# Small six-axis training arm with hand

**Who and why**
- The customer rents automation training stations to colleges and company courses. Learners crash the arms and pull on their hoses, and the units are often moved and stored.
- It needs a small six-axis robot arm with a pneumatic two-finger hand, ready to bolt to a station.

**Performance**
- 2 kg at the tool flange; 504 mm reach to the wrist centre
- Joint speeds, foot to tool: 300, 150, 300, 450, 450, 720°/s
- Joint travel: ±240°, ±120°, 160°, ±200°, ±120°, ±360°
- Repeatability ±0.05 mm
- Picks 40 mm round bodies of up to 100 g

**Hard use**
- 100 N at the tool flange, down or sideways, does no damage; nor does a 50 N tug on a hose or cable
- A joint jogged past its end comes to no harm
- Nothing drops when power is cut
- Position is kept through six months in store
- Motors and drive parts are changed with hand tools, and taught programs still run
- Indoors, IP30

**Must fit**
- Station plate with slots 50 mm apart; other benches have four M8 on a 135 mm square
- Everything fixed on the station: 250 mm wide, 300 mm deep, without plugs and hoses
- Tools to ISO 9409-1-31.5-4-M5
- Our controller: six 200 V three-phase servo outputs, 24 V and 5 V supplies, two cables
- Air at 5 to 6 bar; four 4 mm lines to the forearm
- 26 kg at most

**Volume and cost**
- 1,200 a year
- Works cost below €6,000 without controller

**Who makes it**
- We machine, fabricate and assemble. Forges, foundries of all kinds, moulders, extruders, gear cutters, platers and electronics assemblers supply us.

## Design

## What each joint must carry

I number the joints J1 (waist) to J6 (tool roll). An upper arm of 230 mm, a 50 mm elbow offset and a 270 mm forearm reach 230 + √(270² + 50²) = 504.6 mm. The flange is 70 mm further on. The hand weighs about 0.5 kg and grips 175 mm from J5.

| Joint | Continuous need, N m | 100 N at flange, N m | Rated / peak, N m | Motor, total ratio |
|---|---|---|---|---|
| J1 | none from weight | 57 | 22 / 66 | 100 W, 100 |
| J2 | about 42, stretched out | 57 | 52 / 120 | 100 W, 240 |
| J3 | about 17 | 34 | 22 / 43 | 100 W, 120 |
| J4 | 4.3, wrist bent square | 7 | 6 / 25 | 50 W, 75 |
| J5 | 2 × 9.81 × 0.175 + 0.9 for hand and wrist = 4.3 | 7 | 5.3 / 15.9 | 30 W, 80 |
| J6 | 2 × 9.81 × 0.033 = 0.65 | small | 3.2 / 8.3 | 30 W, 47.6 |

The 42 and 17 N m include estimated link weights. Those weights also add to the 100 N case. J2 then sees about 85 N m, and J3 comes close to its 43 N m peak with nothing to spare.

## Main choices

| Choice | Taken | Rejected, and why |
|---|---|---|
| Reducers | Strain wave | Planetary with 3 arc-minutes of play: 574 × 0.00087 = 0.5 mm at the flange, ten times the repeatability |
| J2 motor | Beside the reducer, by belt | In line: 50 mm of reducer and 96 mm of motor reach 167 mm right of centre; the belt drive ends at 80 mm |
| J6 motor | In the forearm, by belt and mitre gears | Ahead of J5: 70 mm more lever gives about 6 N m against 5.3 |
| J1 stop | Dog pushing a slider | Fixed dog: less than 360° of travel; 480° is asked |
| Links | Sand castings | Milled from solid: a 13 kg block for the base alone. Pressure die casting: no sand cores, and five links are hollowed by one |

Belts also leave the four large reducers hollow. The harness passes through those of J1 and J4.

## Two motors in the upper arm

The J2 and J3 motors lie side by side in a closed bridge between the arm's cheeks. The arm splits at that bridge, so each drive is built on the bench in its own half. Two 4 mm dowels and four M4 screws rejoin them.

Shoulder and elbow are held from both sides, by a reducer's crossed roller bearing and a plain ball bearing opposite. Even if the pair had to take the whole sideways moment at J2, the ball bearing would see 57 / 0.067 = 850 N, against its 3.4 kN. It floats against a wave washer, so casting tolerances don't load it endways.

Two 5 mm dowels carry J2's torque: 120 / 0.046 = 2.6 kN each, or 133 MPa in shear. On the shoulder casting that is 2,600 / (5 × 5.5) = 95 MPa; A356 yields at about 165 MPa in the T6 state, which its drawing must call for. They slide into the reducer, so no press force goes through its bearing.

## Ends of travel

The J1 slider is a polyurethane buffer between two steel shoes. It runs in a track over the reducer flange until it meets an 8 mm pin, which gives ±242°. An estimated 1.9 kg m² at 300°/s carries ½ × 1.9 × 5.24² = 26 J, which the buffer's 10 cm³ must absorb. A polyurethane saddle stops J3. Rubber pads stop J2 and J5.

## Pieces

At 1,200 a year, patterns and plastic moulds pay. Eight sets of metal casting dies would be hard to recover within the cost aim. Motors and reducers already weigh 8.9 kg, so the links are aluminium; iron weighs 2.7 times as much.

| Pieces | Material | Process |
|---|---|---|
| Base, waist, shoulder, two arm halves, elbow, forearm, wrist | A356 | Sand cast, milled, painted |
| Six covers of arm, elbow and forearm | ABS | Injection moulded |
| Waist flange, hubs, trunnion, J5 cap, retainer, reducer pulleys | 7075-T6 | Turned, drilled; flange also milled, pulleys grooved |
| Wrist shafts, clamp disc; nose plate, tool flange | C45 | Turned, shafts and nose plate also milled; blackened or nickel plated |
| Cable liners | Acetal | Turned |
| Motor plates, bottom plate, brackets, socket and union plates | DC01 | Laser-cut, some bent, zinc plated |
| Connector box, battery cover | DC01 | Laser-cut, bent, painted |
| Thrust ring, J5 spacer | DC01 | Laser-cut, ground, blackened |
| J1 stop shoes | 450 HB wear steel | Laser-cut, blackened |
| J1 buffer, J3 pad | TPU | Injection moulded |
| J2 and J5 pads | NBR | Moulded |
| Adapter plate | 6061-T6 | Laser-cut, drilled |
| Hand adapter; fingers | 6061-T6 | Turned and milled; milled |
| Battery board | FR4 | Etched, soldered |

Castings get 1.2° of draft and 2 mm of stock on machined faces. The base wall is 6.5 mm. Mould cost is held down by one forearm cover that fits both sides.

Motors with brakes and absolute encoders, reducers, bearings, belts, gripper, valve, colour sensor and connectors are bought.

## One harness through the joints

Each motor has a screened power cable, a brake pair and an encoder cable. These run with the hand's wiring and four air tubes, as a bundle 15 mm thick at the waist and 12 mm in the forearm. Acetal liners of 24, 19 and 16.8 mm bore protect it at J1, J3 and J4. At J4, 400 mm of harness takes 200°, or 500° a metre. At J1 a slack coil of 440 mm in the base takes up 240°, or 545° a metre if it only twists. The hoses bear 500°, so how far the coil unwinds instead has to be worked out. Both need a life test.

Power and signals have separate sockets that can't be interchanged. Two 2 Ah cells feed the encoders' memory, each through its own diode, so one can be changed while the other works.

## Building and mending

The harness is tied into the open base first, and each link is threaded over its tail. Then come the waist with its drive, shoulder, right arm half, left half with elbow, J4 drive, forearm, wrist, wrist motors, battery board, covers and hand.

Slotted motor plates tension the belts. Origin pins set J1 to J5 and the flange's pin hole sets J6, so a new motor returns to the old zero. Belts of J2, J3, J5 and J6 come off under covers. Arm and hand must first be propped up in the pose where they stopped, since all the brakes act through the belts. Those of J1 and J4 surround the harness, which must first be drawn back; its plugs pass the bores.

## Check against the brief

- **Payload 2 kg:** met by rated torque on every axis, using the estimated link weights; motor heat in the closed bridge is to be tested. The gripper holds only an estimated 0.85 kg by friction at 6 bar, so heavier loads need another tool.
- **Reach:** met, 504 mm.
- **Speeds:** met in short moves, at 5,000 to 6,000 motor rpm; J2, J3 and J5 run right at the motors' limit of 6,000. With equal pulleys J6 would fall to 711°/s when J5 turns against it at full speed, since the mitre gears couple them. Its motor pulley therefore has 21 teeth to the cross shaft's 20, which gives 711 × 1.05 = 747°/s, with 5% less torque.
- **Travel:** met, except that beyond 150° at J3 the controller must hold J4 within 5° of zero. Can the buyer accept that limit?
- **Repeatability:** to be tested. Encoders sit on the motors and don't see belt stretch.
- **40 mm bodies:** met; the fingers have hollows of 20 mm radius and open 3 mm each, and 100 g is an eighth of what friction holds.
- **100 N at flange:** to be tested, with J3 the tightest. Its links must be weighed first; above 43 N m it needs a larger reducer.
- **50 N tug:** to be tested.
- **Jogging past the end:** missed on J4 and J6, which only the controller limits. J4 needs a slider stop like J1's, J6 one with two sliders; room and strength have to be worked out. J1 and J3 buffers are sized for full speed, J2 and J5 pads for jogging speed; all four are to be tested. On J2 and J5 a full-speed runaway ends metal on metal; what that does to stops and gears has to be worked out.
- **Power cut:** brakes on all six motors, and a double solenoid valve that keeps the jaws' last state while there is air; holding to be tested. To hold 100 g without air takes a closing spring of at least 40 × 0.1 / 0.85 = 4.7 N, and more if the friction proves lower than estimated; the gripper's spring has 12 N.
- **Six months in store:** met by calculation with fresh cells; even one lasts 2,000 mAh / 0.4 mA = 5,000 h, nearly seven months.
- **Service:** met with an exchange wrist. The wrist's gear sets have pressed and bonded bearings, which need a press and heat. The wrist unscrews from the forearm, so we supply it as an exchange unit, gear sets included, with J5 spacers of several thicknesses to take out its end play. Hand tools suffice for that and for motors, belts and the four large reducers; return to programs to be tested.
- **IP30:** to be tested.
- **Station and benches:** met; M6 holes on a 200 mm square match the slots, and the foot has the 135 mm square. On the adapter plate, the valve's bracket would need two M4 threads in any bench without that plate. It is screwed to two bosses of the base housing instead.
- **Room:** met, 220 × 266 mm.
- **Tool flange, controller, air:** met; four M5 on a 31.5 mm circle, six 200 V motors and all 24 V and 5 V lines on two sockets, four 4 mm tubes to the forearm.
- **Mass:** 21.2 kg planned, 23.4 kg by a later estimate; both are under 26 kg, to be weighed.
- **Volume:** patterns and moulds suit 1,200 a year.
- **Cost:** not costed; to be added up against €6,000 before release. Sand castings, three 100 W motors of one size, two equal wrist motors and shared pulleys and covers serve it.

## Open points

Not yet in the model that follows:

- **Holding up release:** stops of J4 and J6; the T6 state of the shoulder's A356.

One more weak spot is the light guide to the hand. It bends to about 20 mm radius with the wrist folded up, and a full turn of J6 twists it by about 320°, so programs shouldn't dwell there. This stays open until we find a fibre rated for both, or lengthen its loop.

design.py (build123d, millimetres) builds the pieces and their assembly, and ends with product, the parts list, where each made piece names the folder of its shop programs. Its other words: bodies: what moves as one, the first standing still; joins: how the copies of a body hold; joints: a tree, each at 0 in the pose drawn; stops: copies that meet at the end of a range; couples: gears, screws, belts and cables; followers: pushed along until they touch; order: each copy with the way it comes from, and how far; show: about six seconds of the product at work; stands: false if it is held, hung or bolted down; mounted: what a wall, door or bench holds; pushed: stays until it is moved on; yearly: how many are made in a year; spec: the ratings, loads, sizes and flows of such a product; drives: what moves each axis; tools: tool points with their payload; harnesses: wires and cables with their ends, holds and runs, cut to length; tolerances: datums, sizes and fits that matter, by piece. Part 1 of 5:

FILE: design.py
"""Six-axis arm of 504 mm reach and 2 kg payload, on its station plate, with a pneumatic two-finger hand."""

import functools
import math
from collections import namedtuple

from build123d import *


# ---------------------------------------------------------------- how sizes are written
# Each link has its own frame: x forward, y to the robot's left, z up.
# A face is named by the way it looks ("+Y") and its level; places on it are the other two coordinates in order.
# An outline is a list of corner circles (u, v, radius), anticlockwise, joined by tangents; a hollow corner has a negative radius.
Holes = namedtuple("Holes", "up level spots d depth kind through counterbore bottoming", defaults=("drill", False, None, False))
Bore = namedtuple("Bore", "up level floor d fit centre", defaults=(False, (0, 0)))
Flat = namedtuple("Flat", "up level rise outline cutter", defaults=(14,))
Turned = namedtuple("Turned", "start outside inside edge", defaults=((), 0.3))  # steps are (diameter, up to z)


def ring(pcd, count, first=0, centre=(0, 0)):
    turns = [math.radians(first + 360 * k / count) for k in range(count)]
    return [(centre[0] + pcd / 2 * math.cos(a), centre[1] + pcd / 2 * math.sin(a)) for a in turns]


def toward(start, angle, distance):
    return ring(2 * distance, 1, angle, start)[0]


def oblong(u0, v0, u1, v1, r):
    return [(u0 + r, v0 + r, r), (u1 - r, v0 + r, r), (u1 - r, v1 - r, r), (u0 + r, v1 - r, r)]


def grid(us, vs):
    return [(u, v) for u in us for v in vs]


def moved(outline, to, angle=0):
    return [(*toward(toward(to, angle, u), angle + 90, v), *rest) for u, v, *rest in outline]


def flipped(outline):
    return [(u, -v, *rest) for u, v, *rest in reversed(outline)]


def symmetric(half):
    return half + flipped(half)


def clear(up, level, spots, thread, depth, counterbore=None):
    return Holes(up, level, spots, CLEARANCE[thread], depth, "drill", True, counterbore and (COUNTERBORE[thread], counterbore))


def pitch_radius(teeth):
    return teeth * BELT_PITCH / (2 * math.pi)


def centres(belt):
    """Distance between the axes of a belt's two pulleys."""
    teeth, driven, driver, _ = belt
    free = BELT_PITCH * (teeth - (driven + driver) / 2)
    return (free + math.sqrt(free ** 2 - 8 * (pitch_radius(driven) - pitch_radius(driver)) ** 2)) / 4


# ---------------------------------------------------------------- axes
SHOULDER_HEIGHT = 295
UPPER_ARM = 230
ELBOW_OFFSET = 50
FOREARM = 270
WRIST = 70
POSE = {"J1": 0, "J2": -16.5, "J3": 132.5, "J4": 0, "J5": 64, "J6": 0}
RANGE = {"J1": (-240, 240), "J2": (-120, 120), "J3": (0, 160), "J4": (-200, 200), "J5": (-120, 120), "J6": (-360, 360)}
# The controller also limits one pair of axes: with J3 beyond 150, J4 stays within 5 of zero, since the forearm's square corners would meet the upper arm.
OVERRUN = {"J1": 2, "J2": 1.5, "J3": 1, "J5": 1.2}  # from each end of the range to its mechanical stop
SPEED = {"J1": 300, "J2": 150, "J3": 300, "J4": 450, "J5": 450, "J6": 720}
RATIO = {"J1": 50, "J2": 160, "J3": 80, "J4": 50, "J5": 80, "J6": 50}  # of the reducers
J2_AT, J3_AT, J4_AT, J5_AT = (0, SHOULDER_HEIGHT), (0, UPPER_ARM), (0, ELBOW_OFFSET), (FOREARM, 0)

# ---------------------------------------------------------------- shop standards
PITCH = {2: 0.4, 2.5: 0.45, 3: 0.5, 4: 0.7, 5: 0.8, 6: 1, 8: 1.25}
CLEARANCE = {2: 2.4, 2.5: 2.9, 3: 3.4, 4: 4.5, 5: 5.5, 6: 6.6, 8: 9}
COUNTERBORE = {2.5: 5, 3: 6.5, 4: 8, 5: 10, 6: 11}
CAP_HEAD = {2: (3.8, 1.5), 2.5: (4.5, 2), 3: (5.5, 2.5), 4: (7, 3), 5: (8.5, 4), 8: (13, 6)}  # ISO 4762: head, key
BUTTON_HEAD = {3: (5.7, 1.65, 2)}  # ISO 7380: head, height, key
SET_KEY = {2: 0.9, 3: 1.5}  # ISO 4026
CAP, BUTTON, SET = "ISO4762", "ISO7380", "ISO4026"
WASHER = {3: (3.2, 7, 0.5), 4: (4.3, 9, 0.8), 8: (8.4, 16, 1.6)}  # ISO 7089
SPRING_WASHER = {4: (4.1, 7.6, 0.9), 8: (8.1, 14.8, 2)}  # DIN 127 B
CLINCH_BODY, CLINCH_SHANK = (6.3, 1.5), (4.2, 0.9)  # self-clinching nut M3
RING_LUG, EARTH_LAND = 0.8, 11  # an earth wire's terminal, and the bare land under it
DRAFT = math.tan(math.radians(1.2))  # on the walls of sand castings and mouldings
STOCK = 2  # on the machined faces of castings
LEAD_IN = 0.5
PLAY, WIDE_PLAY = 0.03, 0.1  # a pilot under its bore; one over 100 across
PRESS = 0.014  # the interference of a bearing's tight ring; half of it in the small bearings
SLIP, BOND = 0.01, 0.02  # the play of its other ring: free to slide, or set in retaining compound
WAVE_WASHER, WAVE_ROOM, WAVE_PRESS = (2.2, 0.4), 1.5, 0.2  # width and thickness; the room behind a floating bearing, and what the washer presses with
DOWEL_LENGTH, DOWEL_SEAT = 12, 7  # and how deep a single dowel is pressed in
SHEET = 1.5
PLATE = 3

# ---------------------------------------------------------------- motors, belts and reducers
Motor = namedtuple("Motor", "square winding brake encoder cap pcd thread")
ARM_MOTOR = Motor(40, 48, 28, 20, 38, 46, 4)  # 100 W, J1 to J3
ELBOW_MOTOR = Motor(38, 36, 18, 17, 30, 45, 3)  # 50 W, J4
WRIST_MOTOR = Motor(38, 34, 18, 18, 34, 45, 3)  # 30 W, J5 and J6
MOTOR_PILOT, MOTOR_SHAFT, MOTOR_SHAFT_LENGTH, SHAFT_FLAT = 30, 8, 19, 0.5
MOTOR_SCREWS = {motor: clear("+Z", PLATE, ring(motor.pcd, 4, 45), motor.thread, PLATE) for motor in (ARM_MOTOR, ELBOW_MOTOR, WRIST_MOTOR)}
MOTOR_TO_BELT = 16  # from the motor's face to the middle of its belt
PULLEY_HUB, PULLEY_START, PULLEY_SCREW = 15, 4.5, 8
Key = namedtuple("Key", "width length in_shaft in_hub at")  # DIN 6885 A, tight in the shaft (P9) and sliding in the hub
MOTOR_KEY = Key(2, 10, 1.2, 1, 12.5)
MOTOR_PLUGS = {"power": ("Mini-Fit 2x2", (10.2, 10.2, 9.3)), "brake": ("JST PA 2", (6.5, 5.8, 4.8)), "encoder": ("JST GH 6", (9.3, 4.7, 3.3))}  # all latch; the power plug is rated 600 V
BELT_PITCH, BELT_BACK, BELT_LAND, BELT_TOOTH, BELT_TOOTH_DEPTH = 3, 0.8, 0.38, 0.8, 1.1  # HTD 3M
GROOVE_RADIUS, GROOVE_DEPTH, GROOVE_TIP, GROOVE_MOUTH = 0.95, 1.28, 0.3, 2.54  # root and tip radius, joined by flanks that open by about 10 degrees
BELT = {"J1": (78, 60, 30, 6), "J2": (104, 45, 30, 6), "J3": (113, 45, 30, 6), "J4": (74, 45, 30, 6),
        "J5": (86, 20, 20, 4), "J6": (86, 20, 21, 4)}  # teeth of belt, driven pulley and motor pulley; width
Reducer = namedtuple("Reducer", "od flange pcd thread body depth output input bore shaft face face_pcd face_count face_thread hub hub_pcd sunk", defaults=(None,))
# Catalogue gear sizes, flanges and bores, in housings that are made to the robot maker's order
SIZE_17 = Reducer(84, 7, 74, 3, 64, 28.5, 20, 35.5, 19, 24, 54, 40, 8, 3, 32, 25.5)
SIZE_20 = Reducer(95, 8, 84, 3, 74, 25.5, 19, 31.5, 21, 26, 62, 46, 8, 4, 34, 27.5)
SIZE_25 = Reducer(115, 9, 102, 4, 90, 27.5, 21, 33.5, 29, 35, 76, 57, 12, 4, 42, 35.5, 4.2)  # its flange screws are sunk, since the J1 stop slides over them
OUTPUT_PILOT, OUTPUT_DOWEL_DEPTH = 2, 6.5
TRUE_POSITION = 0.02  # of dowel holes, from each other and from their pilot
DOWEL_PLAY, SPIGOT_PLAY = 0.05, 0.07  # of a dowel in a reducer's output; of the hand's spigot, which has a tight pin beside it
PULLEY_WEB, PULLEY_WIDTH = 3, 7


def flange_ring(unit, centre=(0, 0)):
    return ring(unit.pcd, 12, 15, centre)


def flange_holes(unit):
    return clear("+Z", unit.flange, flange_ring(unit), unit.thread, unit.flange, unit.sunk)


def output_ring(unit, centre=(0, 0)):
    return ring(unit.face_pcd, unit.face_count, 180 / unit.face_count, centre)


def dowel_size(unit):
    return unit.face_thread + 1


def output_dowels(unit, up, level, depth, centre=(0, 0), through=False):
    """Two dowels between the screws carry the torque."""
    return Holes(up, level, ring(unit.face_pcd, 2, 0, centre), dowel_size(unit), depth, "ream", through)


# ---------------------------------------------------------------- adapter plate
ADAPTER_THICK = 12
STATION_SLOTS, ADAPTER_AT, ADAPTER_HALF = 50, (-10, 12), 110  # the profile plate's slots are 50 apart
ADAPTER = moved(oblong(-ADAPTER_HALF, -ADAPTER_HALF, ADAPTER_HALF, ADAPTER_HALF, 3), ADAPTER_AT)
BOLT_SQUARE, DATUM, DATUM_PIN, DATUM_PIN_LENGTH = 135, 82, 6, 18
FOOT_SPOTS = grid((-BOLT_SQUARE / 2, BOLT_SQUARE / 2), (-BOLT_SQUARE / 2, BOLT_SQUARE / 2))
ADAPTER_CUTS = {
    "foot threads": Holes("+Z", 0, FOOT_SPOTS, 8, ADAPTER_THICK, "tap", True),
    "datum pins": Holes("+Z", 0, [*grid([DATUM + DATUM_PIN / 2], (-42, 42)), (0, DATUM + DATUM_PIN / 2)], DATUM_PIN, ADAPTER_THICK, "ream", True),
    "station screws": clear("+Z", 0, moved(grid(*[(-2 * STATION_SLOTS, 2 * STATION_SLOTS)] * 2), ADAPTER_AT), 6, ADAPTER_THICK),
}

# ---------------------------------------------------------------- base
FOOT_HEIGHT, FOOT_CORNER, DATUM_LENGTH, DATUM_HEIGHT = 16, 12.5, 92, 8
BASE_PLAN = [(0, 0, 78), (0, -20, 68)]  # it bulges on the right, round the J1 motor
BASE_WALL, BASE_LEDGE = 6.5, 16
RING_RADIUS, RING_FROM, BASE_TOP = 90, 112, 138
BACK_STEP, BACK_FACE, BACK_HALF, BACK_TOP = -92, -104, 62, 133  # the block that the rear covers sit on
BOX_HALF, BOX_FLOOR, BOX_SPLIT, BOX_TOP, BOX_BACK = 60, 2, 66, 131, -136
HOOD_BACK, HOOD_RIDGE, HOOD_SLOPE = -154, -122, 30
BACK_WINDOW = oblong(-48, 11, 48, 62, 8)
BACK_ROOM = oblong(-48, 11, 48, 118, 8)
WAIST_SPIGOT, WAIST_PCD, BOTTOM_RECESS = 144, 160, 4
WAIST_DOWEL = 5  # it clocks the origin hole of J1 to the datum faces
BOARD_AT, BOARD_SIZE, BOARD_THICK, BOARD_SPACER = (-16, 104), (76, 40), 1.6, 6
BOARD_HOLES = grid((-33.5, 33.5), (-15.5, 15.5))
BOARD_PEGS = grid((-28.4, 7.4), [-17.2])  # of the encoder socket
HOLDER_AT, HOLDER_SIZE, CELL_PITCH = (40, 97), (33, 57, 15), 15.2
CELL, CELL_BAY, CELL_HEIGHT = (14.3, 50.3), 14.7, 11
HOLDER_HOLES = [(-CELL_PITCH / 2, -14), (CELL_PITCH / 2, 14)]
EARTH_AT = (-51, 24)
BOX_SCREW_X, BOX_SCREW_Z, HOOD_SCREW_Z = -98, (16, 54), (78, 118)
BRACKET_X, VALVE_X, VALVE_Y = -39, -47, 96  # the middles of the valve's bracket and of the valve, and the face between them
BRACKET_SPOTS = grid([-20], (28, 84))  # two bosses on the left carry the bracket, so that the valve goes with the arm to any bench
BASE_CUTS = {
    "underside": Flat("-Z", 0, 6, oblong(-125, -105, 105, 105, 26), 50),
    "plate recess": Flat("-Z", BOTTOM_RECESS, BOTTOM_RECESS, [(u, v, r - 4) for u, v, r in BASE_PLAN]),
    "plate threads": Holes("-Z", BOTTOM_RECESS, [(-48, 48), (48, 48), (-42, -60), (42, -60)], 3, 6, "tap"),
    "foot bolts": clear("-Z", 0, FOOT_SPOTS, 8, FOOT_HEIGHT + 2),
    "front datum": Flat("-Z", DATUM_HEIGHT + 2, DATUM_HEIGHT + 2, oblong(DATUM, -60, DATUM + 16, 60, 7.5)),
    "side datum": Flat("-Z", DATUM_HEIGHT + 2, DATUM_HEIGHT + 2, oblong(-60, DATUM, 60, DATUM + 16, 7.5)),
    "top face": Flat("+Z", BASE_TOP, 6, oblong(-105, -105, 105, 105, 26), 50),
    "spigot bore": Bore("+Z", BASE_TOP, BASE_TOP - 6, WAIST_SPIGOT, True),
    "waist threads": Holes("+Z", BASE_TOP, ring(WAIST_PCD, 8), 5, 12.5, "tap"),
    "waist dowel": Holes("+Z", BASE_TOP, ring(WAIST_PCD, 1, 22.5), WAIST_DOWEL, DOWEL_SEAT, "ream"),
    "back face": Flat("-X", BACK_FACE, 6, oblong(-80, -20, 80, 152, 26), 50),
    "left rebate": Flat("-X", BACK_STEP, 12, oblong(BOX_HALF - SHEET - 0.1, -12, BOX_HALF + 14, 148, 7.5)),
    "right rebate": Flat("-X", BACK_STEP, 12, oblong(-BOX_HALF - 14, -12, SHEET + 0.1 - BOX_HALF, 148, 7.5)),
    "top rebate": Flat("-X", BACK_STEP, 12, oblong(-72, BOX_TOP - SHEET - 0.5, 72, BOX_TOP + 14, 7.5)),
    "board threads": Holes("-X", BACK_FACE, moved(BOARD_HOLES, BOARD_AT), 3, 7, "tap"),
    "earth thread": Holes("-X", BACK_FACE, [EARTH_AT], 4, 9, "tap"),
    "holder threads": Holes("-X", BACK_FACE, moved(flipped(HOLDER_HOLES), HOLDER_AT), 3, 7, "tap"),
    **{f"{name} bolt seat {k + 1}": Flat(up, way * 59, 23, oblong(x - 13.8, FOOT_HEIGHT, x + 13.8, FOOT_HEIGHT + 7, 3.1), 6)
       for name, up, way in (("left", "+Y", 1), ("right", "-Y", -1)) for k, x in enumerate((-70, 70))},
    "left cover threads": Holes("+Y", BOX_HALF - SHEET - 0.1, grid([BOX_SCREW_X], BOX_SCREW_Z + HOOD_SCREW_Z), 3, 6, "tap"),
    "right cover threads": Holes("-Y", SHEET + 0.1 - BOX_HALF, grid([BOX_SCREW_X], BOX_SCREW_Z + HOOD_SCREW_Z), 3, 6, "tap"),
    "bracket faces": Flat("+Y", VALVE_Y - PLATE, STOCK + 1, oblong(-32, 16, -8, 96, 7.5)),
    "bracket threads": Holes("+Y", VALVE_Y - PLATE, BRACKET_SPOTS, 4, 8, "tap"),
}
# CN1 has pins and carries only the motors' phases and earth; CN2 has sleeves and carries all that is 24 V or less.
# Their shells differ in width and in the place of the key rib, so that no plug fits the other socket, or its own upside down
Socket = namedtuple("Socket", "y half key field")  # field: columns, rows and their pitches
POWER_SOCKET, SIGNAL_SOCKET = Socket(-37.5, 13.5, (0, -15), (5, 5, 4.5, 5)), Socket(-9, 10.5, (3, 15), (4, 10, 3.5, 2.5))
SOCKET_Y = (POWER_SOCKET.y, SIGNAL_SOCKET.y)
SOCKET_Z, SOCKET_HIGH, SOCKET_FLANGE, SOCKET_PITCH, SOCKET_OUT, SOCKET_IN = 34, 34, 50, 42, 30, 5
AIR_INLETS = [(34, 46), (34, 31), (17, 46), (17, 31)]
UNION_THREAD, UNION_OUT, UNION_IN, UNION_BRANCH = 9, 6, 13.5, (14, -9)
GROMMET_AT, GROMMET_HOLE, GROMMET_BORE = (26, 16), 8, 4.5  # for the valve's wires

# ---------------------------------------------------------------- waist
WAIST_RIM, COLLAR_RADIUS, COLLAR_FOOT, COLLAR_EDGE, SEAM_RADIUS, WAIST_TOP = 146.5, 70, 150, 169, 61, 177
WAIST_UNDER, J1_SEAT = 134, 152
J1_OUTPUT = J1_SEAT + SIZE_25.output
J1_MOTOR_FACE = J1_SEAT - SIZE_25.input - PULLEY_WEB + PULLEY_WIDTH / 2 - MOTOR_TO_BELT
J1_MOTOR = (0, -centres(BELT["J1"]))
J1_SLOTS = [(-36, 3), (36, 3)]  # from the motor's axis
J1_PLATE = [(-16, -16, 6), (16, -16, 6), (36, 0, 7), (36, 6, 7), (16, 16, 6), (-16, 16, 6), (-36, 6, 7), (-36, 0, 7)]
J1_POST = 6  # radius
ZERO_PIN_AT, ZERO_PIN = (66.5, 0), 5  # a pin through shoulder and waist sets the origin of J1
ZERO_BOSS_END, ZERO_BOSS_TOP = 71, 174.5  # its boss on the waist; the upper arm passes over it when it leans right back
# J1 goes more than once round, so its stop is a slider in a greased track on the reducer's flange: a polyurethane buffer between two steel shoes.
# A dog under the waist flange takes it along by one shoe, until the other meets a hardened pin, over which the dog itself passes.
# The buffer's 10 cm3 take the 26 J of the stretched arm at full speed in 30 % of their length, with 2.4 kN at the end
TRACK_BORE, TRACK_FLOOR, SLIDER_THICK, SLIDER_PLAY = 119, J1_SEAT + SIZE_25.flange, 12, 0.3
TRACK_RADIUS, TRACK_ROOF = (SIZE_25.body + TRACK_BORE) / 4, TRACK_FLOOR + SLIDER_THICK + SLIDER_PLAY
STOP_PIN, STOP_PIN_LENGTH, STOP_PIN_AT, STOP_PIN_DEPTH = 8, 24, (-51.5, 0), 9
STOP_PIN_PRESS, STOP_PIN_WAY = 0.011, 8.1  # ISO 8734 m6: tight in the waist housing; the hole in the reducer's flange passes over it, and backs it in a crash
DOG_TIP, DOG_ANGLE, SHOE_ANGLE, BUFFER_WIDE, BUFFER_TENON = 167.5, 8, 11, 11.5, (4, 4.5, 6.5)  # half the dog's angle; the dovetail's length, neck and end
BUFFER_CORES, BUFFER_CORE, BUFFER_CORE_ANGLE = 10, 3, 37  # holes that thin it for the mould
PIN_ANGLE = math.degrees(math.asin(STOP_PIN / 2 / -STOP_PIN_AT[0]))
SLIDER_ANGLE = (360 - RANGE["J1"][1] - OVERRUN["J1"] - DOG_ANGLE - PIN_ANGLE) / 2  # from its middle to each end
SLIDER_TRAVEL = 180 - SLIDER_ANGLE - PIN_ANGLE
WAIST_CUTS = {
    "joint face": Flat("-Z", BASE_TOP, 4, [(0, 0, 100)], 10),
    "post ends": Flat("-Z", J1_MOTOR_FACE + PLATE, 4, oblong(-50, -56, 50, -32, 7.5)),
    "plate threads": Holes("-Z", J1_MOTOR_FACE + PLATE, moved(J1_SLOTS, J1_MOTOR), 4, 10, "tap"),
    "dowel": Holes("-Z", BASE_TOP, BASE_CUTS["waist dowel"].spots, WAIST_DOWEL, DOWEL_LENGTH - DOWEL_SEAT + 0.5, "ream"),
    "flange recess": Bore("+Z", WAIST_TOP, J1_SEAT, TRACK_BORE),
    "reducer bore": Bore("+Z", J1_SEAT, WAIST_UNDER - 1, SIZE_25.body, True),
    "reducer threads": Holes("+Z", J1_SEAT, flange_ring(SIZE_25), 4, 9, "tap"),
    "origin hole": Holes("+Z", ZERO_BOSS_TOP, [ZERO_PIN_AT], ZERO_PIN, 6, "ream"),
    "ring screws": clear("+Z", COLLAR_FOOT, ring(WAIST_PCD, 8), 5, COLLAR_FOOT - BASE_TOP, 7),
    "stop pin": Holes("+Z", J1_SEAT, [STOP_PIN_AT], STOP_PIN, STOP_PIN_DEPTH, "ream"),
    "tooling threads": Holes("+Z", COLLAR_FOOT, [toward((0, 0), a, WAIST_PCD / 2) for a in (71, 79)], 3, 7, "tap"),
}
FLANGE_TOP, FLANGE_D, SHOULDER_PCD = 181, 107, 98
J1_LINER = Turned(108, [(27.08, FLANGE_TOP), (31, FLANGE_TOP + 2)], [(24, FLANGE_TOP + 2)], 0.5)
WAIST_FLANGE = Turned(DOG_TIP, [(FLANGE_D - WIDE_PLAY, FLANGE_TOP)],
                      [(SIZE_25.body + 1, J1_OUTPUT - OUTPUT_PILOT), (SIZE_25.face, J1_OUTPUT), (SIZE_25.shaft + 2, J1_OUTPUT + 2), (27, FLANGE_TOP)], 0.5)
HUB_AND_DOG = [(0, 0, SIZE_25.face / 2 + 3), *symmetric(moved([(46.5, -5.5, -5.5), (FLANGE_D / 2 + 2, 1, 1)], (0, 0), 180 - DOG_ANGLE))]
WAIST_FLANGE_CUTS = {
    "stop track": Flat("-Z", TRACK_ROOF, TRACK_ROOF - DOG_TIP, [(0, 0, TRACK_BORE / 2)], 10),
    "output screws": clear("+Z", FLANGE_TOP, output_ring(SIZE_25), 4, FLANGE_TOP - J1_OUTPUT, 4.5),
    "shoulder threads": Holes("+Z", FLANGE_TOP, ring(SHOULDER_PCD, 8, 22.5), 4, FLANGE_TOP - TRACK_ROOF, "tap", True),
}

# ---------------------------------------------------------------- shoulder
SHOULDER_UNDER, SHOULDER_PADS, NECK_HALF, NECK_TOP, BARREL = 178, 191, 40, 232, 52
SHOULDER_RIGHT, BARREL_LEFT, NECK_LEFT = -31, 24, 38
SHOULDER_SIDE = [(3 - NECK_HALF, 186, 3), (NECK_HALF - 3, 186, 3), (NECK_HALF + 100, 222, -100), (*J2_AT, BARREL), (-NECK_HALF - 100, 222, -100)]
NECK_BLOCK = [(-36, 186, 3), (36, 186, 3), (36, 237, 3), (25, 252, 3), (*J2_AT, -46), (-25, 252, 3), (-36, 237, 3)]
ZERO_LUG = (47, 182, 73, 190, 9)  # from x, z to x, z; half width
SHOULDER_WALL = 7
J2_SEAT, J2_WALL, HUB_PILOT, HUB_PCD = -39, -14, 76, 85
J2_OUTPUT = J2_SEAT + SIZE_20.output
J2_STOP_RADIUS, J2_STOP_ANGLES, STOP_HALF = 55, (-51, -129), 7
J2_STOP_THICK, J5_STOP_THICK, STOP_SLEEVE = 14, 8, (3.2, 4.5)  # the screws clamp steel sleeves, not the rubber
STOP_FACE = [(0, SHOULDER_HEIGHT - 2 * STOP_HALF / math.cos(math.radians(J2_STOP_ANGLES[0])), -STOP_HALF), (*toward(J2_AT, J2_STOP_ANGLES[0], 71), STOP_HALF),
             (30, 325, 34), (-30, 325, 34), (*toward(J2_AT, J2_STOP_ANGLES[1], 71), STOP_HALF)]  # it leaves a horn of the casting behind each pad
SHOULDER_TIE, SHOULDER_EARTH = (0, 261.3), toward(J2_AT, 0, 33.9)
LOCK_THREADS = grid((-10, 10), [232])  # for the transport lock
J2_ZERO_AT = (39, 0)  # a pin through the left cheek into the hub sets the origin of J2
HUB_DOWEL, HUB_DOWEL_AT = 4, (-HUB_PCD / 2, 0)  # it clocks that hole to the shoulder
SHOULDER_CUTS = {
    "underside": Flat("-Z", SHOULDER_UNDER, 5, oblong(-75, -75, 75, 75, 26), 50),
    "flange recess": Bore("-Z", SHOULDER_UNDER, FLANGE_TOP, FLANGE_D, True),
    "liner recess": Bore("-Z", FLANGE_TOP, FLANGE_TOP + 2.2, 33),  # shuts the liner's collar in
    "flange screws": clear("-Z", FLANGE_TOP, ring(SHOULDER_PCD, 8, 22.5), 4, SHOULDER_PADS - FLANGE_TOP),
    "origin hole": Holes("-Z", FLANGE_TOP, [ZERO_PIN_AT], ZERO_PIN, 10, "ream", True),
    "screw relief": Bore("-Y", SHOULDER_RIGHT, -27, SIZE_20.od + 1, False, J2_AT),
    "body relief": Bore("-Y", -27, J2_OUTPUT - OUTPUT_PILOT, SIZE_20.body + 2, False, J2_AT),
    "output pilot": Bore("-Y", J2_OUTPUT - OUTPUT_PILOT, J2_OUTPUT, SIZE_20.face, True, J2_AT),
    "shaft relief": Bore("-Y", J2_OUTPUT, J2_OUTPUT + 2, SIZE_20.shaft + 2, False, J2_AT),
    "output screws": clear("-Y", J2_OUTPUT, output_ring(SIZE_20, J2_AT), 4, 8),
    "output dowels": output_dowels(SIZE_20, "-Y", J2_OUTPUT, 8, J2_AT, True),
    "earth thread": Holes("+Y", J2_WALL, [SHOULDER_EARTH], 4, 8, "tap", True),
    "tie thread": Holes("-Y", J2_OUTPUT - OUTPUT_PILOT, [SHOULDER_TIE], 3, 10, "tap", True),
    "hub face": Bore("+Y", NECK_LEFT + 1, BARREL_LEFT, 98, False, J2_AT),
    "stop face": Flat("+Y", BARREL_LEFT, 16, STOP_FACE, 10),
    "hub bore": Bore("+Y", BARREL_LEFT, J2_WALL, HUB_PILOT, True, J2_AT),
    "hub threads": Holes("+Y", BARREL_LEFT, ring(HUB_PCD, 6, 30, J2_AT), 4, 8, "tap"),
    "hub dowel": Holes("+Y", BARREL_LEFT, moved([HUB_DOWEL_AT], J2_AT), HUB_DOWEL, DOWEL_SEAT, "ream"),
    "stop threads": Holes("+Y", BARREL_LEFT, [toward(J2_AT, a, J2_STOP_RADIUS) for a in J2_STOP_ANGLES], 3, 6.5, "tap"),
    "lock threads": Holes("+Y", NECK_LEFT, LOCK_THREADS, 4, 8, "tap"),
}
PAD_INNER, PAD_ROOM = 41.3, 6  # the screw pads are faced from here outward, by a side cutter this wide
J3_SEAT = 34.5  # also the face of the left J2 boss
J2_BEARING, J3_BEARING = (40, 52, 7), (25, 37, 7)
SHOULDER_HUB = Turned(BARREL_LEFT - 3, [(HUB_PILOT - PLAY, BARREL_LEFT), (95, 32), (43.5, J3_SEAT), (J2_BEARING[0] + PRESS, J3_SEAT + J2_BEARING[2])],
                      [(64, 27), (34, J3_SEAT + J2_BEARING[2])], 0.8)
SHOULDER_HUB_CUTS = {"screws": clear("+Z", 32, ring(HUB_PCD, 6, 30), 4, 8, 4.5), "origin hole": Holes("+Z", 32, [J2_ZERO_AT], ZERO_PIN, 5, "ream"),
                     "dowel": Holes("+Z", 32, [HUB_DOWEL_AT], HUB_DOWEL, 8, "ream", True)}

# ---------------------------------------------------------------- upper arm
LEFT_SIDE = [(0, 0, 55), (41, 165, -20), (*J3_AT, 46), (-13, 160, 60)]
RIGHT_SIDE = [(0, 0, 55), (63, 170, -40), (*J3_AT, 23), (-37, 167, -14), (-52, 127, 17)]
BRIDGE = [(0, 69, 7), (30, 87, 6), (13.5, 163.5, 8), (-13, 158.8, 8), (-37, 167, -15), (-46.5, 129.5, 16), (-49.5, 98, 7)]  # its back stays clear of the waist while the rear pad of J2 gives
BRIDGE_ROOM = [(-2, 82, 5), (13, 81.5, 5), (27, 88.5, 4), (15, 154.5, 4), (-14, 152, 4), (-37, 167, -19), (-46.5, 129.5, 12), (-51, 112, 4.5), (-39, 102, 5)]
LEFT_INNER, RIGHT_INNER, ARM_RIM, ARM_COVER, COVER_INSET, ARM_EDGE = 46, -33, 77, 2.5, 2.5, 3
ARM_JOINT = 45.5  # where the two halves meet
ARM_FLOOR, ARM_WALL, COVER_BOSS, FLOOR_FILLET, BOSS_FILLET = 4.5, 5.5, 5.2, 2.5, 3
LEFT_COVER_SCREWS = [(8, -47), (23, 116), (-60, 102), (7, 266.5)]
RIGHT_COVER_SCREWS = [(8, -47), (35, 66), (22, 137), (-55, 72), (-16, 184)]  # the third stands clear of the J2 motor's plate
J2_BELT_ANGLE, J3_BELT_ANGLE = 87, -106.5  # from the joint to its motor
J2_MOTOR = toward((0, 0), J2_BELT_ANGLE, centres(BELT["J2"]))
J3_MOTOR = toward(J3_AT, J3_BELT_ANGLE, centres(BELT["J3"]))
J2_MOTOR_FACE = J2_SEAT - SIZE_20.input - PULLEY_WEB + PULLEY_WIDTH / 2 + MOTOR_TO_BELT
J3_MOTOR_FACE = J3_SEAT + SIZE_17.input + PULLEY_WEB - PULLEY_WIDTH / 2 - MOTOR_TO_BELT
ARM_SLOTS = [(-31, 0), (31, 0)]
ARM_PLATE_SIDE = [(-29.5, -21, -10), (-16, -16, 4), (16, -16, 4), (29.5, -21, -10)]  # flush with the motor, and hollow where it slides past the cover bosses
ARM_PLATE = [(-32, 0, 6.5), *ARM_PLATE_SIDE, (32, 0, 6.5), *flipped(ARM_PLATE_SIDE)]
MOTOR_WINDOW = oblong(-23, -21, 23, 21, 7.5)
MOTOR_WAY = oblong(-23, -21, 23, 21, 16)  # milled through the bridge, 1 clear of each motor's body over all the travel of its slots
CABLE_WINDOW, CABLE_WINDOW_D, CABLE_SLOT = (1, 144), 22, [(2, 99, 13), (5, 142, 9.5)]
J2_MOUTH, J2_LIP, CABLE_LIP = 48.6, 4, 2  # the cast lips that the harness lies on
BRIDGE_SCREWS, BRIDGE_DOWELS = [(0, 69.5), (-25, 82.5), (-11, 161.5), (9, 164)], [(-13, 76), (-49.5, 98)]
BRIDGE_DOWEL = 4
RIB_POCKETS = [[(-24, 187, 3.5), (-52, 194, 3.5), (-46, 211, 3.5)][::-1], [(-24, 177, 3.5), (-56, 184, 3.5), (-58, 165, 3.5), (-30, 165, 3.5)]]
RIB_DEPTH, LOCK_LUG, LOCK_LUG_RADIUS, LOCK_LUG_THICK = 6, (-45, 257), 6.5, 8
LEFT_TIE, RIGHT_TIE, RIGHT_TIE_LEVEL = (-4, 54), (1, 165), -55.5  # the right one stands high, so that the harness goes through J3 in one wide bow
ARM_EARTH, ARM_EARTH_LEVEL = (-32, 18), 52
TOOLING_BOSS, TOOLING_BOSS_TOP = oblong(44, -17, 52, 2, 3), 61  # inside the left cheek; it keeps the two empty tooling threads blind (IP30)
RIGHT_CUTS = {
    "joint face": Flat("+Y", ARM_JOINT, 4, oblong(-85, 45, 55, 195, 26), 50),
    "J2 motor way": Flat("+Y", RIGHT_INNER, ARM_JOINT - RIGHT_INNER, moved(MOTOR_WAY, J2_MOTOR, J2_BELT_ANGLE), 16),
    "J3 motor way": Flat("+Y", RIGHT_INNER, ARM_JOINT - RIGHT_INNER, moved(MOTOR_WAY, J3_MOTOR, J3_BELT_ANGLE), 16),
    "joint threads": Holes("+Y", ARM_JOINT, BRIDGE_SCREWS, 4, 12.5, "tap"),
    "dowels": Holes("+Y", ARM_JOINT, BRIDGE_DOWELS, BRIDGE_DOWEL, 8, "ream"),
    "flange recess": Bore("+Y", RIGHT_INNER, J2_SEAT, SIZE_20.od + 1),
    "reducer bore": Bore("+Y", J2_SEAT, J2_SEAT - 12, SIZE_20.body, True),
    "reducer threads": Holes("+Y", J2_SEAT, flange_ring(SIZE_20), 3, 11, "tap", True),
    "bearing seat": Bore("+Y", RIGHT_INNER, RIGHT_INNER - J3_BEARING[2] - WAVE_ROOM, J3_BEARING[1] + SLIP, True, J3_AT),
    "bearing shoulder": Bore("+Y", RIGHT_INNER - J3_BEARING[2] - WAVE_ROOM, RIGHT_INNER - 12, 33.5, False, J3_AT),
    "rim": Flat("-Y", -ARM_RIM, 4, oblong(-90, -75, 75, 275, 26), 50),
    "motor window": Flat("-Y", RIGHT_INNER + 1, 25, moved(MOTOR_WINDOW, J2_MOTOR, J2_BELT_ANGLE)),
    **{f"motor boss {k + 1}": Bore("-Y", J2_MOTOR_FACE - 4, J2_MOTOR_FACE, 19, False, spot) for k, spot in enumerate(moved(ARM_SLOTS, J2_MOTOR, J2_BELT_ANGLE))},
    "plate threads": Holes("-Y", J2_MOTOR_FACE, moved(ARM_SLOTS, J2_MOTOR, J2_BELT_ANGLE), 4, 8, "tap"),
    "cover threads": Holes("-Y", -ARM_RIM, RIGHT_COVER_SCREWS, 3, 7, "tap"),
    "tie thread": Holes("-Y", RIGHT_TIE_LEVEL, [RIGHT_TIE], 3, 6, "tap"),
}
LEFT_CUTS = {
    "joint face": Flat("-Y", ARM_JOINT, 3, [(u, v, r + 1.5) for u, v, r in BRIDGE]),
    "elbow boss": Bore("-Y", J3_SEAT - 3, J3_SEAT, 88, False, J3_AT),
    "reducer bore": Bore("-Y", J3_SEAT, J3_SEAT + SIZE_17.depth + 1, SIZE_17.body, True, J3_AT),
    "reducer threads": Holes("-Y", J3_SEAT, flange_ring(SIZE_17, J3_AT), 3, 8, "tap"),
    "shoulder boss": Bore("-Y", J3_SEAT - 10, J3_SEAT, 98),
    "bearing seat": Bore("-Y", J3_SEAT, J3_SEAT + J2_BEARING[2] + WAVE_ROOM, J2_BEARING[1] + SLIP, True),
    "bearing shoulder": Bore("-Y", J3_SEAT + J2_BEARING[2] + WAVE_ROOM, LEFT_INNER + ARM_FLOOR + 1, 48),
    "joint screws": clear("-Y", ARM_JOINT, BRIDGE_SCREWS, 4, 5),
    "dowels": Holes("-Y", ARM_JOINT, BRIDGE_DOWELS, BRIDGE_DOWEL, 5, "ream"),
    **{f"rib pocket {k + 1}": Flat("-Y", LEFT_INNER + RIB_DEPTH, RIB_DEPTH + 1, pocket, 6) for k, pocket in enumerate(RIB_POCKETS)},
    "J2 origin hole": Holes("-Y", J3_SEAT, [J2_ZERO_AT], ZERO_PIN, LEFT_INNER + ARM_FLOOR - J3_SEAT, "ream", True),
    "J3 origin hole": Holes("-Y", LEFT_INNER, [LOCK_LUG], ZERO_PIN, LOCK_LUG_THICK, "ream", True),
    "rim": Flat("+Y", ARM_RIM, 4, oblong(-95, -75, 75, 295, 26), 50),
    "motor window": Flat("+Y", ARM_JOINT - 1, 12, moved(MOTOR_WINDOW, J3_MOTOR, J3_BELT_ANGLE)),
    **{f"motor boss {k + 1}": Bore("+Y", J3_MOTOR_FACE + 4, J3_MOTOR_FACE, 19, False, spot) for k, spot in enumerate(moved(ARM_SLOTS, J3_MOTOR, J3_BELT_ANGLE))},
    "plate threads": Holes("+Y", J3_MOTOR_FACE, moved(ARM_SLOTS, J3_MOTOR, J3_BELT_ANGLE), 4, 8, "tap", True),
    "cover threads": Holes("+Y", ARM_RIM, LEFT_COVER_SCREWS, 3, 7, "tap"),
    "tie thread": Holes("+Y", LEFT_INNER + ARM_FLOOR, [LEFT_TIE], 3, 6, "tap"),
    "tooling threads": Holes("+X", LEFT_SIDE[0][2] + 0.5, grid([56], (-3, -12)), 3, 7, "tap"),
    "earth land": Bore("+Y", ARM_EARTH_LEVEL + STOCK, ARM_EARTH_LEVEL, 19, False, ARM_EARTH),
    "earth thread": Holes("+Y", ARM_EARTH_LEVEL, [ARM_EARTH], 4, 8, "tap"),
}
J2_FLANK = moved([(42, STOP_HALF + 2.1, 2), (58, STOP_HALF + 2.1, 2)], (0, 0), J2_STOP_ANGLES[0] + RANGE["J2"][1] + OVERRUN["J2"])  # it meets a pad flat
J2_LUG, J2_LUG_TIP = J2_FLANK + [(-u, v, r) for u, v, r in reversed(J2_FLANK)], 25

# ---------------------------------------------------------------- elbow
ARM_HALF_HEIGHT = 46  # of elbow and forearm, about J4
ELBOW_FRONT, ELBOW_BACK, ELBOW_LEFT, ELBOW_RIGHT, ELBOW_BARREL = 75, -48, 44, -31.5, 46
ELBOW_TOP, ELBOW_UNDER = ELBOW_OFFSET + ARM_HALF_HEIGHT, ELBOW_OFFSET - ARM_HALF_HEIGHT
ELBOW_SIDE = [(0, 0, ELBOW_BARREL), (50, ELBOW_UNDER - 3, -3), (ELBOW_FRONT + 4, ELBOW_UNDER + 4, 4), (ELBOW_FRONT + 4, ELBOW_TOP - 4, 4),
              (ELBOW_BACK - 4, ELBOW_TOP - 4, 4), (ELBOW_BACK - 4, ELBOW_UNDER + 5, 4), (-50, ELBOW_UNDER - 2, -3)]
ELBOW_ROOM = [(0, 0, 41), (46, 7, -3), (49, 15, 5), (49, 86, 5), (-37, 86, 5)]
BLISTER = (56, 36, 15)  # beside the J4 flange: from x, its axis' y, radius
J3_OUTPUT, J3_WALL = J3_SEAT - SIZE_17.output, 8.5
J3_BOSS_RIM = 22  # where the cored cone round the J3 reducer ends; the J4 belt runs past it
J4_SEAT, J4_BELT_ANGLE = 64, 168
J4_OUTPUT = J4_SEAT + SIZE_17.output
J4_MOTOR = toward(J4_AT, J4_BELT_ANGLE, centres(BELT["J4"]))
J4_MOTOR_FACE = J4_SEAT - SIZE_17.input - PULLEY_WEB + PULLEY_WIDTH / 2 - MOTOR_TO_BELT
J4_SLOTS = [(14, -25.5), (14, 25.5)]
J4_PLATE = symmetric([(-16, -16, 3), (11, -25.5, 5), (14.5, -25.5, 5)])  # flush with the motor toward the side cover
LUG_TIP, SIDE_LUGS = -43, (-41, 62)
LOWER_LUG = 41  # for the side cover's third screw
SIDE_WINDOW = [(-52, 49, 6), (21, 40.5, -2.5), (27.5, 37, 4), (48, 37, 4), (46, 74, 6), (-52, 74, 6)]
BACK_OPENING = oblong(-24, 25, 36, 82, 6)
ELBOW_HUB_PILOT, ELBOW_HUB_D, ELBOW_HUB_PCD, ELBOW_HUB_SEAT = 50, 68, 58.5, -26
ELBOW_TIE, ELBOW_TIE_LEVEL, ELBOW_TIE_TURN = (-33.5, 34.5), 10, 45  # it points at the axis of J3
ELBOW_EARTH, ELBOW_EARTH_LEVEL = (-24, 86.5), ELBOW_RIGHT - 0.5  # under the side cover, clear of the harness' coil
J3_ZERO, J4_ZERO = 81, -45  # the angles at which the origin pins go in: through the upper arm's lug, and through the blister
J3_ZERO_AT, = moved([(LOCK_LUG[0], LOCK_LUG[1] - UPPER_ARM)], (0, 0), J3_ZERO - 90)  # one and a half diameters from the back face
J4_ZERO_RADIUS, WRIST_ZERO_PIN = 46.5, 4
# J3's stop is a polyurethane saddle, slid onto a dovetail ridge across the whole bridge and shut in by the cheeks. The elbow's underside meets one leg, and a heel behind its barrel the other.
# They squeeze 8 and 4 cm3, which take the 10.5 J of full speed and load within 2 and 2.5 degrees, before the links meet
J3_HEEL, J3_PAD_PLAY = oblong(-56, ELBOW_UNDER, -40, 11, 1), 0.5
J3_PAD_SPREAD, J3_PAD_ANGLE = 90 - RANGE["J3"][1] / 2 - OVERRUN["J3"], -RANGE["J3"][1] / 2  # of each leg from the saddle's middle, and of that middle about J3
J3_PAD_LEG = moved([(r, 1 - ELBOW_UNDER - 0.2, 1) for r in (49.7, 60.8)], (0, 0), -J3_PAD_SPREAD)
J3_SADDLE = moved(symmetric(J3_PAD_LEG), J3_AT, J3_PAD_ANGLE)  # at the elbow's left side
J3_RIDGE = moved(symmetric([(53.5, -2.4, 1.5), (58.6, -4.9, -2), (63, -3, 1.5)]), J3_AT, J3_PAD_ANGLE)
COVER_WALL, COVER_GAP = 2.5, 0.3
BACK_COVER_TIP, SIDE_COVER_OUT, SIDE_COVER_UNDER, SIDE_COVER_FLARE = -69, -76, 26, ((60, -76), (75, -49))
BACK_COVER_SIDE = [(-36, 16, 4), (-36, ELBOW_TOP - 4, 4), (-46, ELBOW_TOP - 10, 10), (BACK_COVER_TIP + 30, 56, 30), (BACK_COVER_TIP + 6, 34, 6), (-46, 16, 4)]
SIDE_COVER_SIDE = [(ELBOW_FRONT - 1, SIDE_COVER_UNDER + 1, 1), (ELBOW_FRONT - 1, ELBOW_TOP - 1, 1), (-46, ELBOW_TOP - 10, 10), (BACK_COVER_TIP + 30, 56, 30),
                   (BACK_COVER_TIP + 6, SIDE_COVER_UNDER + 9, 6), (0, SIDE_COVER_UNDER + 30, 30)]  # its tail lifts clear of the upper arm while the J3 pad gives
BACK_COVER_SEAT, SIDE_SCREW_Y = -50.5, -37.5
SIDE_SLEEVE = 2  # the side cover's screws clamp steel sleeves in closed holes, not the plastic
SIDE_THREADS = {"side cover threads": Holes("+Z", ELBOW_TOP - COVER_WALL, grid(SIDE_LUGS, [SIDE_SCREW_Y]), 3, 4.2, "tap", True),
                "lower cover thread": Holes("-Z", SIDE_COVER_UNDER + COVER_WALL, [(LOWER_LUG, SIDE_SCREW_Y)], 3, 4.2, "tap", True)}
ELBOW_CUTS = {
    "flange relief": Bore("+Y", ELBOW_LEFT, J3_SEAT - SIZE_17.flange - 4, SIZE_17.od + 2),
    "body relief": Bore("+Y", J3_SEAT - SIZE_17.flange - 4, J3_OUTPUT + OUTPUT_PILOT, SIZE_17.body + 2),
    "output pilot": Bore("+Y", J3_OUTPUT + OUTPUT_PILOT, J3_OUTPUT, SIZE_17.face, True),
    "shaft relief": Bore("+Y", J3_OUTPUT, J3_OUTPUT - 2, SIZE_17.shaft + 2),
    "output screws": clear("+Y", J3_OUTPUT, output_ring(SIZE_17), 3, 8),
    "output dowels": output_dowels(SIZE_17, "+Y", J3_OUTPUT, 8, through=True),
    "J3 origin hole": Holes("+Y", ELBOW_LEFT, [J3_ZERO_AT], ZERO_PIN, 7, "ream"),
    "hub recess": Bore("-Y", ELBOW_RIGHT, ELBOW_HUB_SEAT, ELBOW_HUB_D + 1),
    "hub bore": Bore("-Y", ELBOW_HUB_SEAT, J3_WALL, ELBOW_HUB_PILOT, True),
    "hub threads": Holes("-Y", ELBOW_HUB_SEAT, ring(ELBOW_HUB_PCD, 4), 3, 7, "tap", True),
    "plate faces": Flat("-Y", ELBOW_RIGHT - 0.3, 13, oblong(J4_MOTOR_FACE + PLATE - 11, 22, J4_MOTOR_FACE + PLATE, 101, 5.2), 10),
    "cover lugs": Flat("-Y", ELBOW_RIGHT, 13, oblong(-56, ELBOW_TOP - COVER_WALL, 78, ELBOW_TOP + 9, 5.2), 10),
    "lower cover lug": Flat("-Y", ELBOW_RIGHT, 13, oblong(LOWER_LUG - 11, SIDE_COVER_UNDER - 9, LOWER_LUG + 11, SIDE_COVER_UNDER + COVER_WALL, 5.2), 10),
    "tie access": Holes("-Y", ELBOW_RIGHT, [ELBOW_TIE], 6.5, 13, "drill", True),
    "tie thread": Holes("-Y", ELBOW_TIE_LEVEL, [ELBOW_TIE], 3, 6, "tap"),
    "front face": Flat("+X", ELBOW_FRONT, 4, oblong(-55, -12, 68, 112, 26), 50),
    "flange recess": Bore("+X", ELBOW_FRONT, J4_SEAT, SIZE_17.od + 0.6, False, J4_AT),
    "reducer bore": Bore("+X", J4_SEAT, J4_SEAT - SIZE_17.depth - 1, SIZE_17.body, True, J4_AT),
    "reducer threads": Holes("+X", J4_SEAT, flange_ring(SIZE_17, J4_AT), 3, 6, "tap"),
    "J4 origin hole": Holes("+X", ELBOW_FRONT, [toward(J4_AT, 0, J4_ZERO_RADIUS)], WRIST_ZERO_PIN, ELBOW_FRONT - BLISTER[0] + 3, "ream", True),
    "back face": Flat("-X", ELBOW_BACK, 8, oblong(-44, 11.5, 56, 108, 7.5)),
    "back cover threads": Holes("-X", ELBOW_BACK, [(6, 19.5), (6, 87)], 3, 7, "tap", True),
    "earth land": Bore("-Y", ELBOW_EARTH_LEVEL - STOCK, ELBOW_EARTH_LEVEL, 19, False, ELBOW_EARTH),
    "earth thread": Holes("-Y", ELBOW_EARTH_LEVEL, [ELBOW_EARTH], 4, 8, "tap"),
    "plate threads": Holes("-X", J4_MOTOR_FACE + PLATE, moved(J4_SLOTS, J4_MOTOR), 3, 6.2, "tap", True),
    "tooling threads": Holes("+Z", ELBOW_TOP + 0.5, grid([61], (-19, 19)), 3, 4.5, "tap"),
    **SIDE_THREADS,
}
ELBOW_HUB = Turned(-ELBOW_HUB_SEAT - 3, [(ELBOW_HUB_PILOT - PLAY, -ELBOW_HUB_SEAT), (ELBOW_HUB_D, -ELBOW_RIGHT), (28.5, -RIGHT_INNER), (J3_BEARING[0] + PRESS, J3_BEARING[2] - RIGHT_INNER)],
                   [(40, 27), (21, J3_BEARING[2] - RIGHT_INNER)], 0.6)
LINER_MOUTH = 3  # a liner with a mouth of this radius is pressed into each end of the hub
J3_LINER = Turned(-6.4, [(ELBOW_HUB.inside[1][0] + 0.08, 0), (27, LINER_MOUTH)], [(19, LINER_MOUTH)], 0.2)
ELBOW_HUB_CUTS = {"screws": clear("+Z", -ELBOW_RIGHT, ring(ELBOW_HUB_PCD, 4), 3, ELBOW_HUB_SEAT - ELBOW_RIGHT, 3.2)}

# ---------------------------------------------------------------- forearm
FOREARM_BACK, NOSE, FOREARM_MID, FOREARM_HALF = 76, 40, -2, 40
FOREARM_LEFT, FOREARM_RIGHT = FOREARM_MID + FOREARM_HALF, FOREARM_MID - FOREARM_HALF

CROWN_AT, CROWN = 160, 800  # the long arcs of its top and underside
FORK_LEFT, FORK_RIGHT, FORK_ROOT = 31, -37, 222
FORK_GAP = [(340, -70, 3), (340, 70, 3), (185, 70, 3), (FORK_ROOT - 6, 4.5, -6), (FORK_ROOT - 6, -4.5, -6), (182.5, -70, 3)]
FORK_RIB = [(182, -41, 2), (221, -41, 2), (212, -33.5, 2), (182, -33.5, 2)]  # it stiffens the root of the thin right cheek
J4_WALL = 90
WRIST_MOTOR_Z = 19.5  # J6 above the axis, J5 below
WRIST_MOTOR_X = FOREARM - math.sqrt(centres(BELT["J5"]) ** 2 - WRIST_MOTOR_Z ** 2)
WRIST_BELT_ANGLE = math.degrees(math.atan2(WRIST_MOTOR_Z, WRIST_MOTOR_X - FOREARM))
WRIST_SEAT_AT = (WRIST_MOTOR_X, WRIST_MOTOR_Z)  # the middle of the left motor plate's seat; the right one lies as far below the axis
J6_MOTOR_X = FOREARM - math.sqrt(centres(BELT["J6"]) ** 2 - WRIST_MOTOR_Z ** 2)  # its larger pulley brings this motor 0.8 forward in its slots
J6_MOTOR, J5_MOTOR = (J6_MOTOR_X, WRIST_MOTOR_Z), (WRIST_MOTOR_X, -WRIST_MOTOR_Z)
J6_BELT_ANGLE = math.degrees(math.atan2(WRIST_MOTOR_Z, J6_MOTOR_X - FOREARM))
WRIST_BELT_OUT = 5  # the belts' middles, beyond the casting's sides
J6_MOTOR_FACE, J5_MOTOR_FACE = FOREARM_LEFT + WRIST_BELT_OUT - MOTOR_TO_BELT, FOREARM_RIGHT - WRIST_BELT_OUT + MOTOR_TO_BELT
WRIST_SLOTS = [(31, -10), (-29, 15.5)]
WRIST_PLATE = [(-16, -16, 4), (16, -16, 4), (33, -10, 5), (16.5, 16.5, 4), (-31, 15.5, 5)]
WRIST_PLATE_SEAT = [(-17, -15, 5.5), (33, -15, 5.5), (35, -9, 5.5), (18, 16, 5.5), (-33, 16, 5.5)]
FOREARM_ROOM = [(98, -35, 6), (131, -37, 4), (144, -35, -4.5), (152, -38, 3), (190, -34, 6), (190, 34, 6), (152, 38, 3), (144, 35, -4.5), (131, 37, 4), (98, 35, 6)]
FOREARM_COVER_SCREWS = grid([86], (-37, 37)) + grid([236], (-33.5, 33.5))
COVER_HIGH, COVER_LOW, COVER_RAMP, COVER_EDGE, THIN_WALL, COVER_SEAT = 11, 7.5, (122, 150), 8, 2, 4
COVER_REAR_EDGE = 1.5 * THIN_WALL  # it leaves half a wall of radius inside
PORT_X, PORT_SLOT, PORT_PITCH = 93, (13, 49), 11.5
COVER_RIB, PORT_COLLAR_TIP = 1.1, SHEET + 0.5  # inside the cover, a collar shuts the port slot down to its plate and a rib bars the J5 origin hole (IP30)
PORT_Z = [PORT_PITCH * k for k in (1.5, 0.5, -0.5, -1.5)]
HOSE_ELBOW, HOSE_ELBOW_HEIGHT, HOSE_ELBOW_LENGTH = 9, 11, 15  # plugged into the two outlets that the hand uses
PORT_SCREWS = grid([82.7], (-26, 26))
FOREARM_TIE, FOREARM_EARTH = (112, 6), (144, 36.5)
HAND_SOCKET, HAND_SOCKET_PITCH, HAND_SOCKET_IN = oblong(-4.5, -10, 4.5, 10, 1), 30, 5
SENSOR_PLATE, SENSOR_LIP, SENSOR_SCREWS = (79, -34, 142, 17), 8, grid([86], (-26, 0))
SENSOR_LENGTH = SENSOR_PLATE[2] - SENSOR_PLATE[0]
SENSOR_AT, SENSOR_TURN, SENSOR_SIZE, SENSOR_TAIL, SENSOR_HOLES = (116, -12), -20, (30, 30, 15), 8, grid((-10.5, 10.5), [-10.5])
SENSOR_CLAMP, SENSOR_CLAMP_AT = (14, 10, 13), (5, 12, 2)
J5_STOP_AT, J5_PAD_FROM, J5_PAD_LENGTH = (-20.5, 0), -26, 25  # the screw stands beside the path of the wrist's bosses, and the pad is bonded so that it can't turn on it
J5_ZERO_RADIUS = 33  # a pin through the left cheek into the wrist's neck sets the origin of J5; J6 is set by the pin hole of its flange
J5_CAP_PILOT, J5_PCD = 38, 44
RETAINER_PILOT, RETAINER_PCD, RETAINER_THICK = 41, 48, 2
FOREARM_CUTS = {
    **{name: cut for side, up, face, motor_face, turn in (("left", "+Y", FOREARM_LEFT, J6_MOTOR_FACE, list), ("right", "-Y", FOREARM_RIGHT, J5_MOTOR_FACE, flipped)) for name, cut in {
        f"{side} face": Flat(up, face, 3, oblong(58, -62, 328, 62, 26), 50),
        f"{side} plate seat": Flat(up, motor_face, abs(face - motor_face), turn(moved(WRIST_PLATE_SEAT, WRIST_SEAT_AT)), 10),
        f"{side} plate threads": Holes(up, motor_face, turn(moved(WRIST_SLOTS, WRIST_SEAT_AT)), 3, 8, "tap"),
        f"{side} port relief": Flat(up, face - math.copysign(15, face), 15, oblong(86.5, -27, 100, 27, 5.2), 10),
        f"{side} port threads": Holes(up, face, PORT_SCREWS, 3, 6, "tap"),
        f"{side} cover threads": Holes(up, face, FOREARM_COVER_SCREWS, 3, 8, "tap"),
    }.items()},
    "retainer bore": Bore("+Y", FOREARM_LEFT, FORK_LEFT - 1, RETAINER_PILOT, True, J5_AT),
    "retainer threads": Holes("+Y", FOREARM_LEFT, ring(RETAINER_PCD, 3, WRIST_BELT_ANGLE, J5_AT), 3, FOREARM_LEFT - FORK_LEFT, "tap", True),
    "J5 origin hole": Holes("+Y", FOREARM_LEFT, [toward(J5_AT, 0, J5_ZERO_RADIUS)], WRIST_ZERO_PIN, FOREARM_LEFT - FORK_LEFT, "ream", True),
    "earth thread": Holes("-Y", FOREARM_RIGHT, [FOREARM_EARTH], 4, 8, "tap"),
    "cap bore": Bore("-Y", FOREARM_RIGHT, FORK_RIGHT + 3, J5_CAP_PILOT, True, J5_AT),
    "spline screws": clear("-Y", FOREARM_RIGHT, ring(J5_PCD, 6, -WRIST_BELT_ANGLE, J5_AT), 3, 7),
    "back face": Flat("-X", FOREARM_BACK, 4, oblong(-60, -62, 56, 62, 26), 50),
    "body relief": Bore("-X", FOREARM_BACK, J4_OUTPUT - OUTPUT_PILOT, SIZE_17.body + 2),
    "output pilot": Bore("-X", J4_OUTPUT - OUTPUT_PILOT, J4_OUTPUT, SIZE_17.face, True),
    "shaft relief": Bore("-X", J4_OUTPUT, J4_OUTPUT + 1.5, SIZE_17.shaft + 2),
    "liner bore": Holes("-X", J4_OUTPUT + 1.5, [(0, 0)], 18.5, 8, "ream", True),
    "liner threads": Holes("-X", J4_OUTPUT, ring(26, 2), 3, J4_WALL - J4_OUTPUT, "tap", True),
    "output screws": clear("-X", J4_OUTPUT, output_ring(SIZE_17), 3, 9),
    "J4 origin hole": Holes("-X", FOREARM_BACK, [toward((0, 0), -J4_ZERO, J4_ZERO_RADIUS)], WRIST_ZERO_PIN, 5, "ream"),
    "left screw seat": Flat("+Y", FOREARM_MID - 1, FOREARM_HALF + 1, oblong(J4_WALL, -32, J4_WALL + 16, 32, 7.5)),
    "right screw seat": Flat("-Y", FOREARM_MID + 1, FOREARM_HALF + 1, oblong(J4_WALL, -32, J4_WALL + 16, 32, 7.5)),
    "sensor pad": Flat("+Z", ARM_HALF_HEIGHT, 2, oblong(66, -42, 152, 30, 7.5)),
    "bracket threads": Holes("+Z", ARM_HALF_HEIGHT, SENSOR_SCREWS, 4, 8, "tap"),
    "sensor threads": Holes("+Z", ARM_HALF_HEIGHT, moved(SENSOR_HOLES, SENSOR_AT, SENSOR_TURN), 3, 6, "tap", True),
    "tooling threads": Holes("+Z", ARM_HALF_HEIGHT, [(208, -36.5), (208, 34.5)], 3, 7, "tap"),
    "stop thread": Holes("+X", FORK_ROOT, [J5_STOP_AT], 3, 9, "tap"),
}
SPLINE_PAD, SPLINE_PAD_PROUD = 56, 0.6  # the right cheek's inner boss
J4_LINER = Turned(20, [(18.4, J4_WALL), (33.5, J4_WALL + SHEET)], [(16.8, J4_WALL + SHEET)], 0.4)
J4_LINER_CUTS = {"screws": clear("+Z", J4_WALL + SHEET, FOREARM_CUTS["liner threads"].spots, 3, SHEET)}

# ---------------------------------------------------------------- wrist
WRIST_BARREL, WRIST_RING, WRIST_RIGHT, WRIST_RING_INNER, WRIST_LEFT, WRIST_FACE = 30, 39, -36, -27, 29.5, 60
WRIST_NECK = [(-10, -10, 17.7), (9.5, -10, 17.7), (10, 0, 17.5), (9.5, 10, 17.7), (-10, 10, 17.7), (-10.5, 0, 17.5)]
WRIST_HEAD, HEAD_FROM = [(-15, -22, 14.5), (15, -22, 14.5), (10, 0, 20), (3.9, 4, 26), (-3.9, 4, 26), (-10, 0, 20)], 43
WRIST_PAD = (18, -16, 37, 16, 33)  # a boss above and one below meet the stop pad: from x, y to x, y; the face's z
RING_LUG_END = 38.5  # the ring runs out in a lug beside the upper boss
J5_BEARING, J6_BEARING, INPUT_BEARING = (50, 65, 7), (25, 41, 8), (10, 19, 5)
J5_TIP_BEARING, J6_TIP_BEARING = (4, 9, 4), (3, 7, 3)
CupSet = namedtuple("CupSet", "od width pcd teeth length boss boss_thick bore boss_pcd boss_thread shaft dowel dowel_pcd")
SET_14 = CupSet(50, 8, J5_PCD, 35.56, 16, 23, 2, 9, 17, 3, 6, 3, 18)  # J5
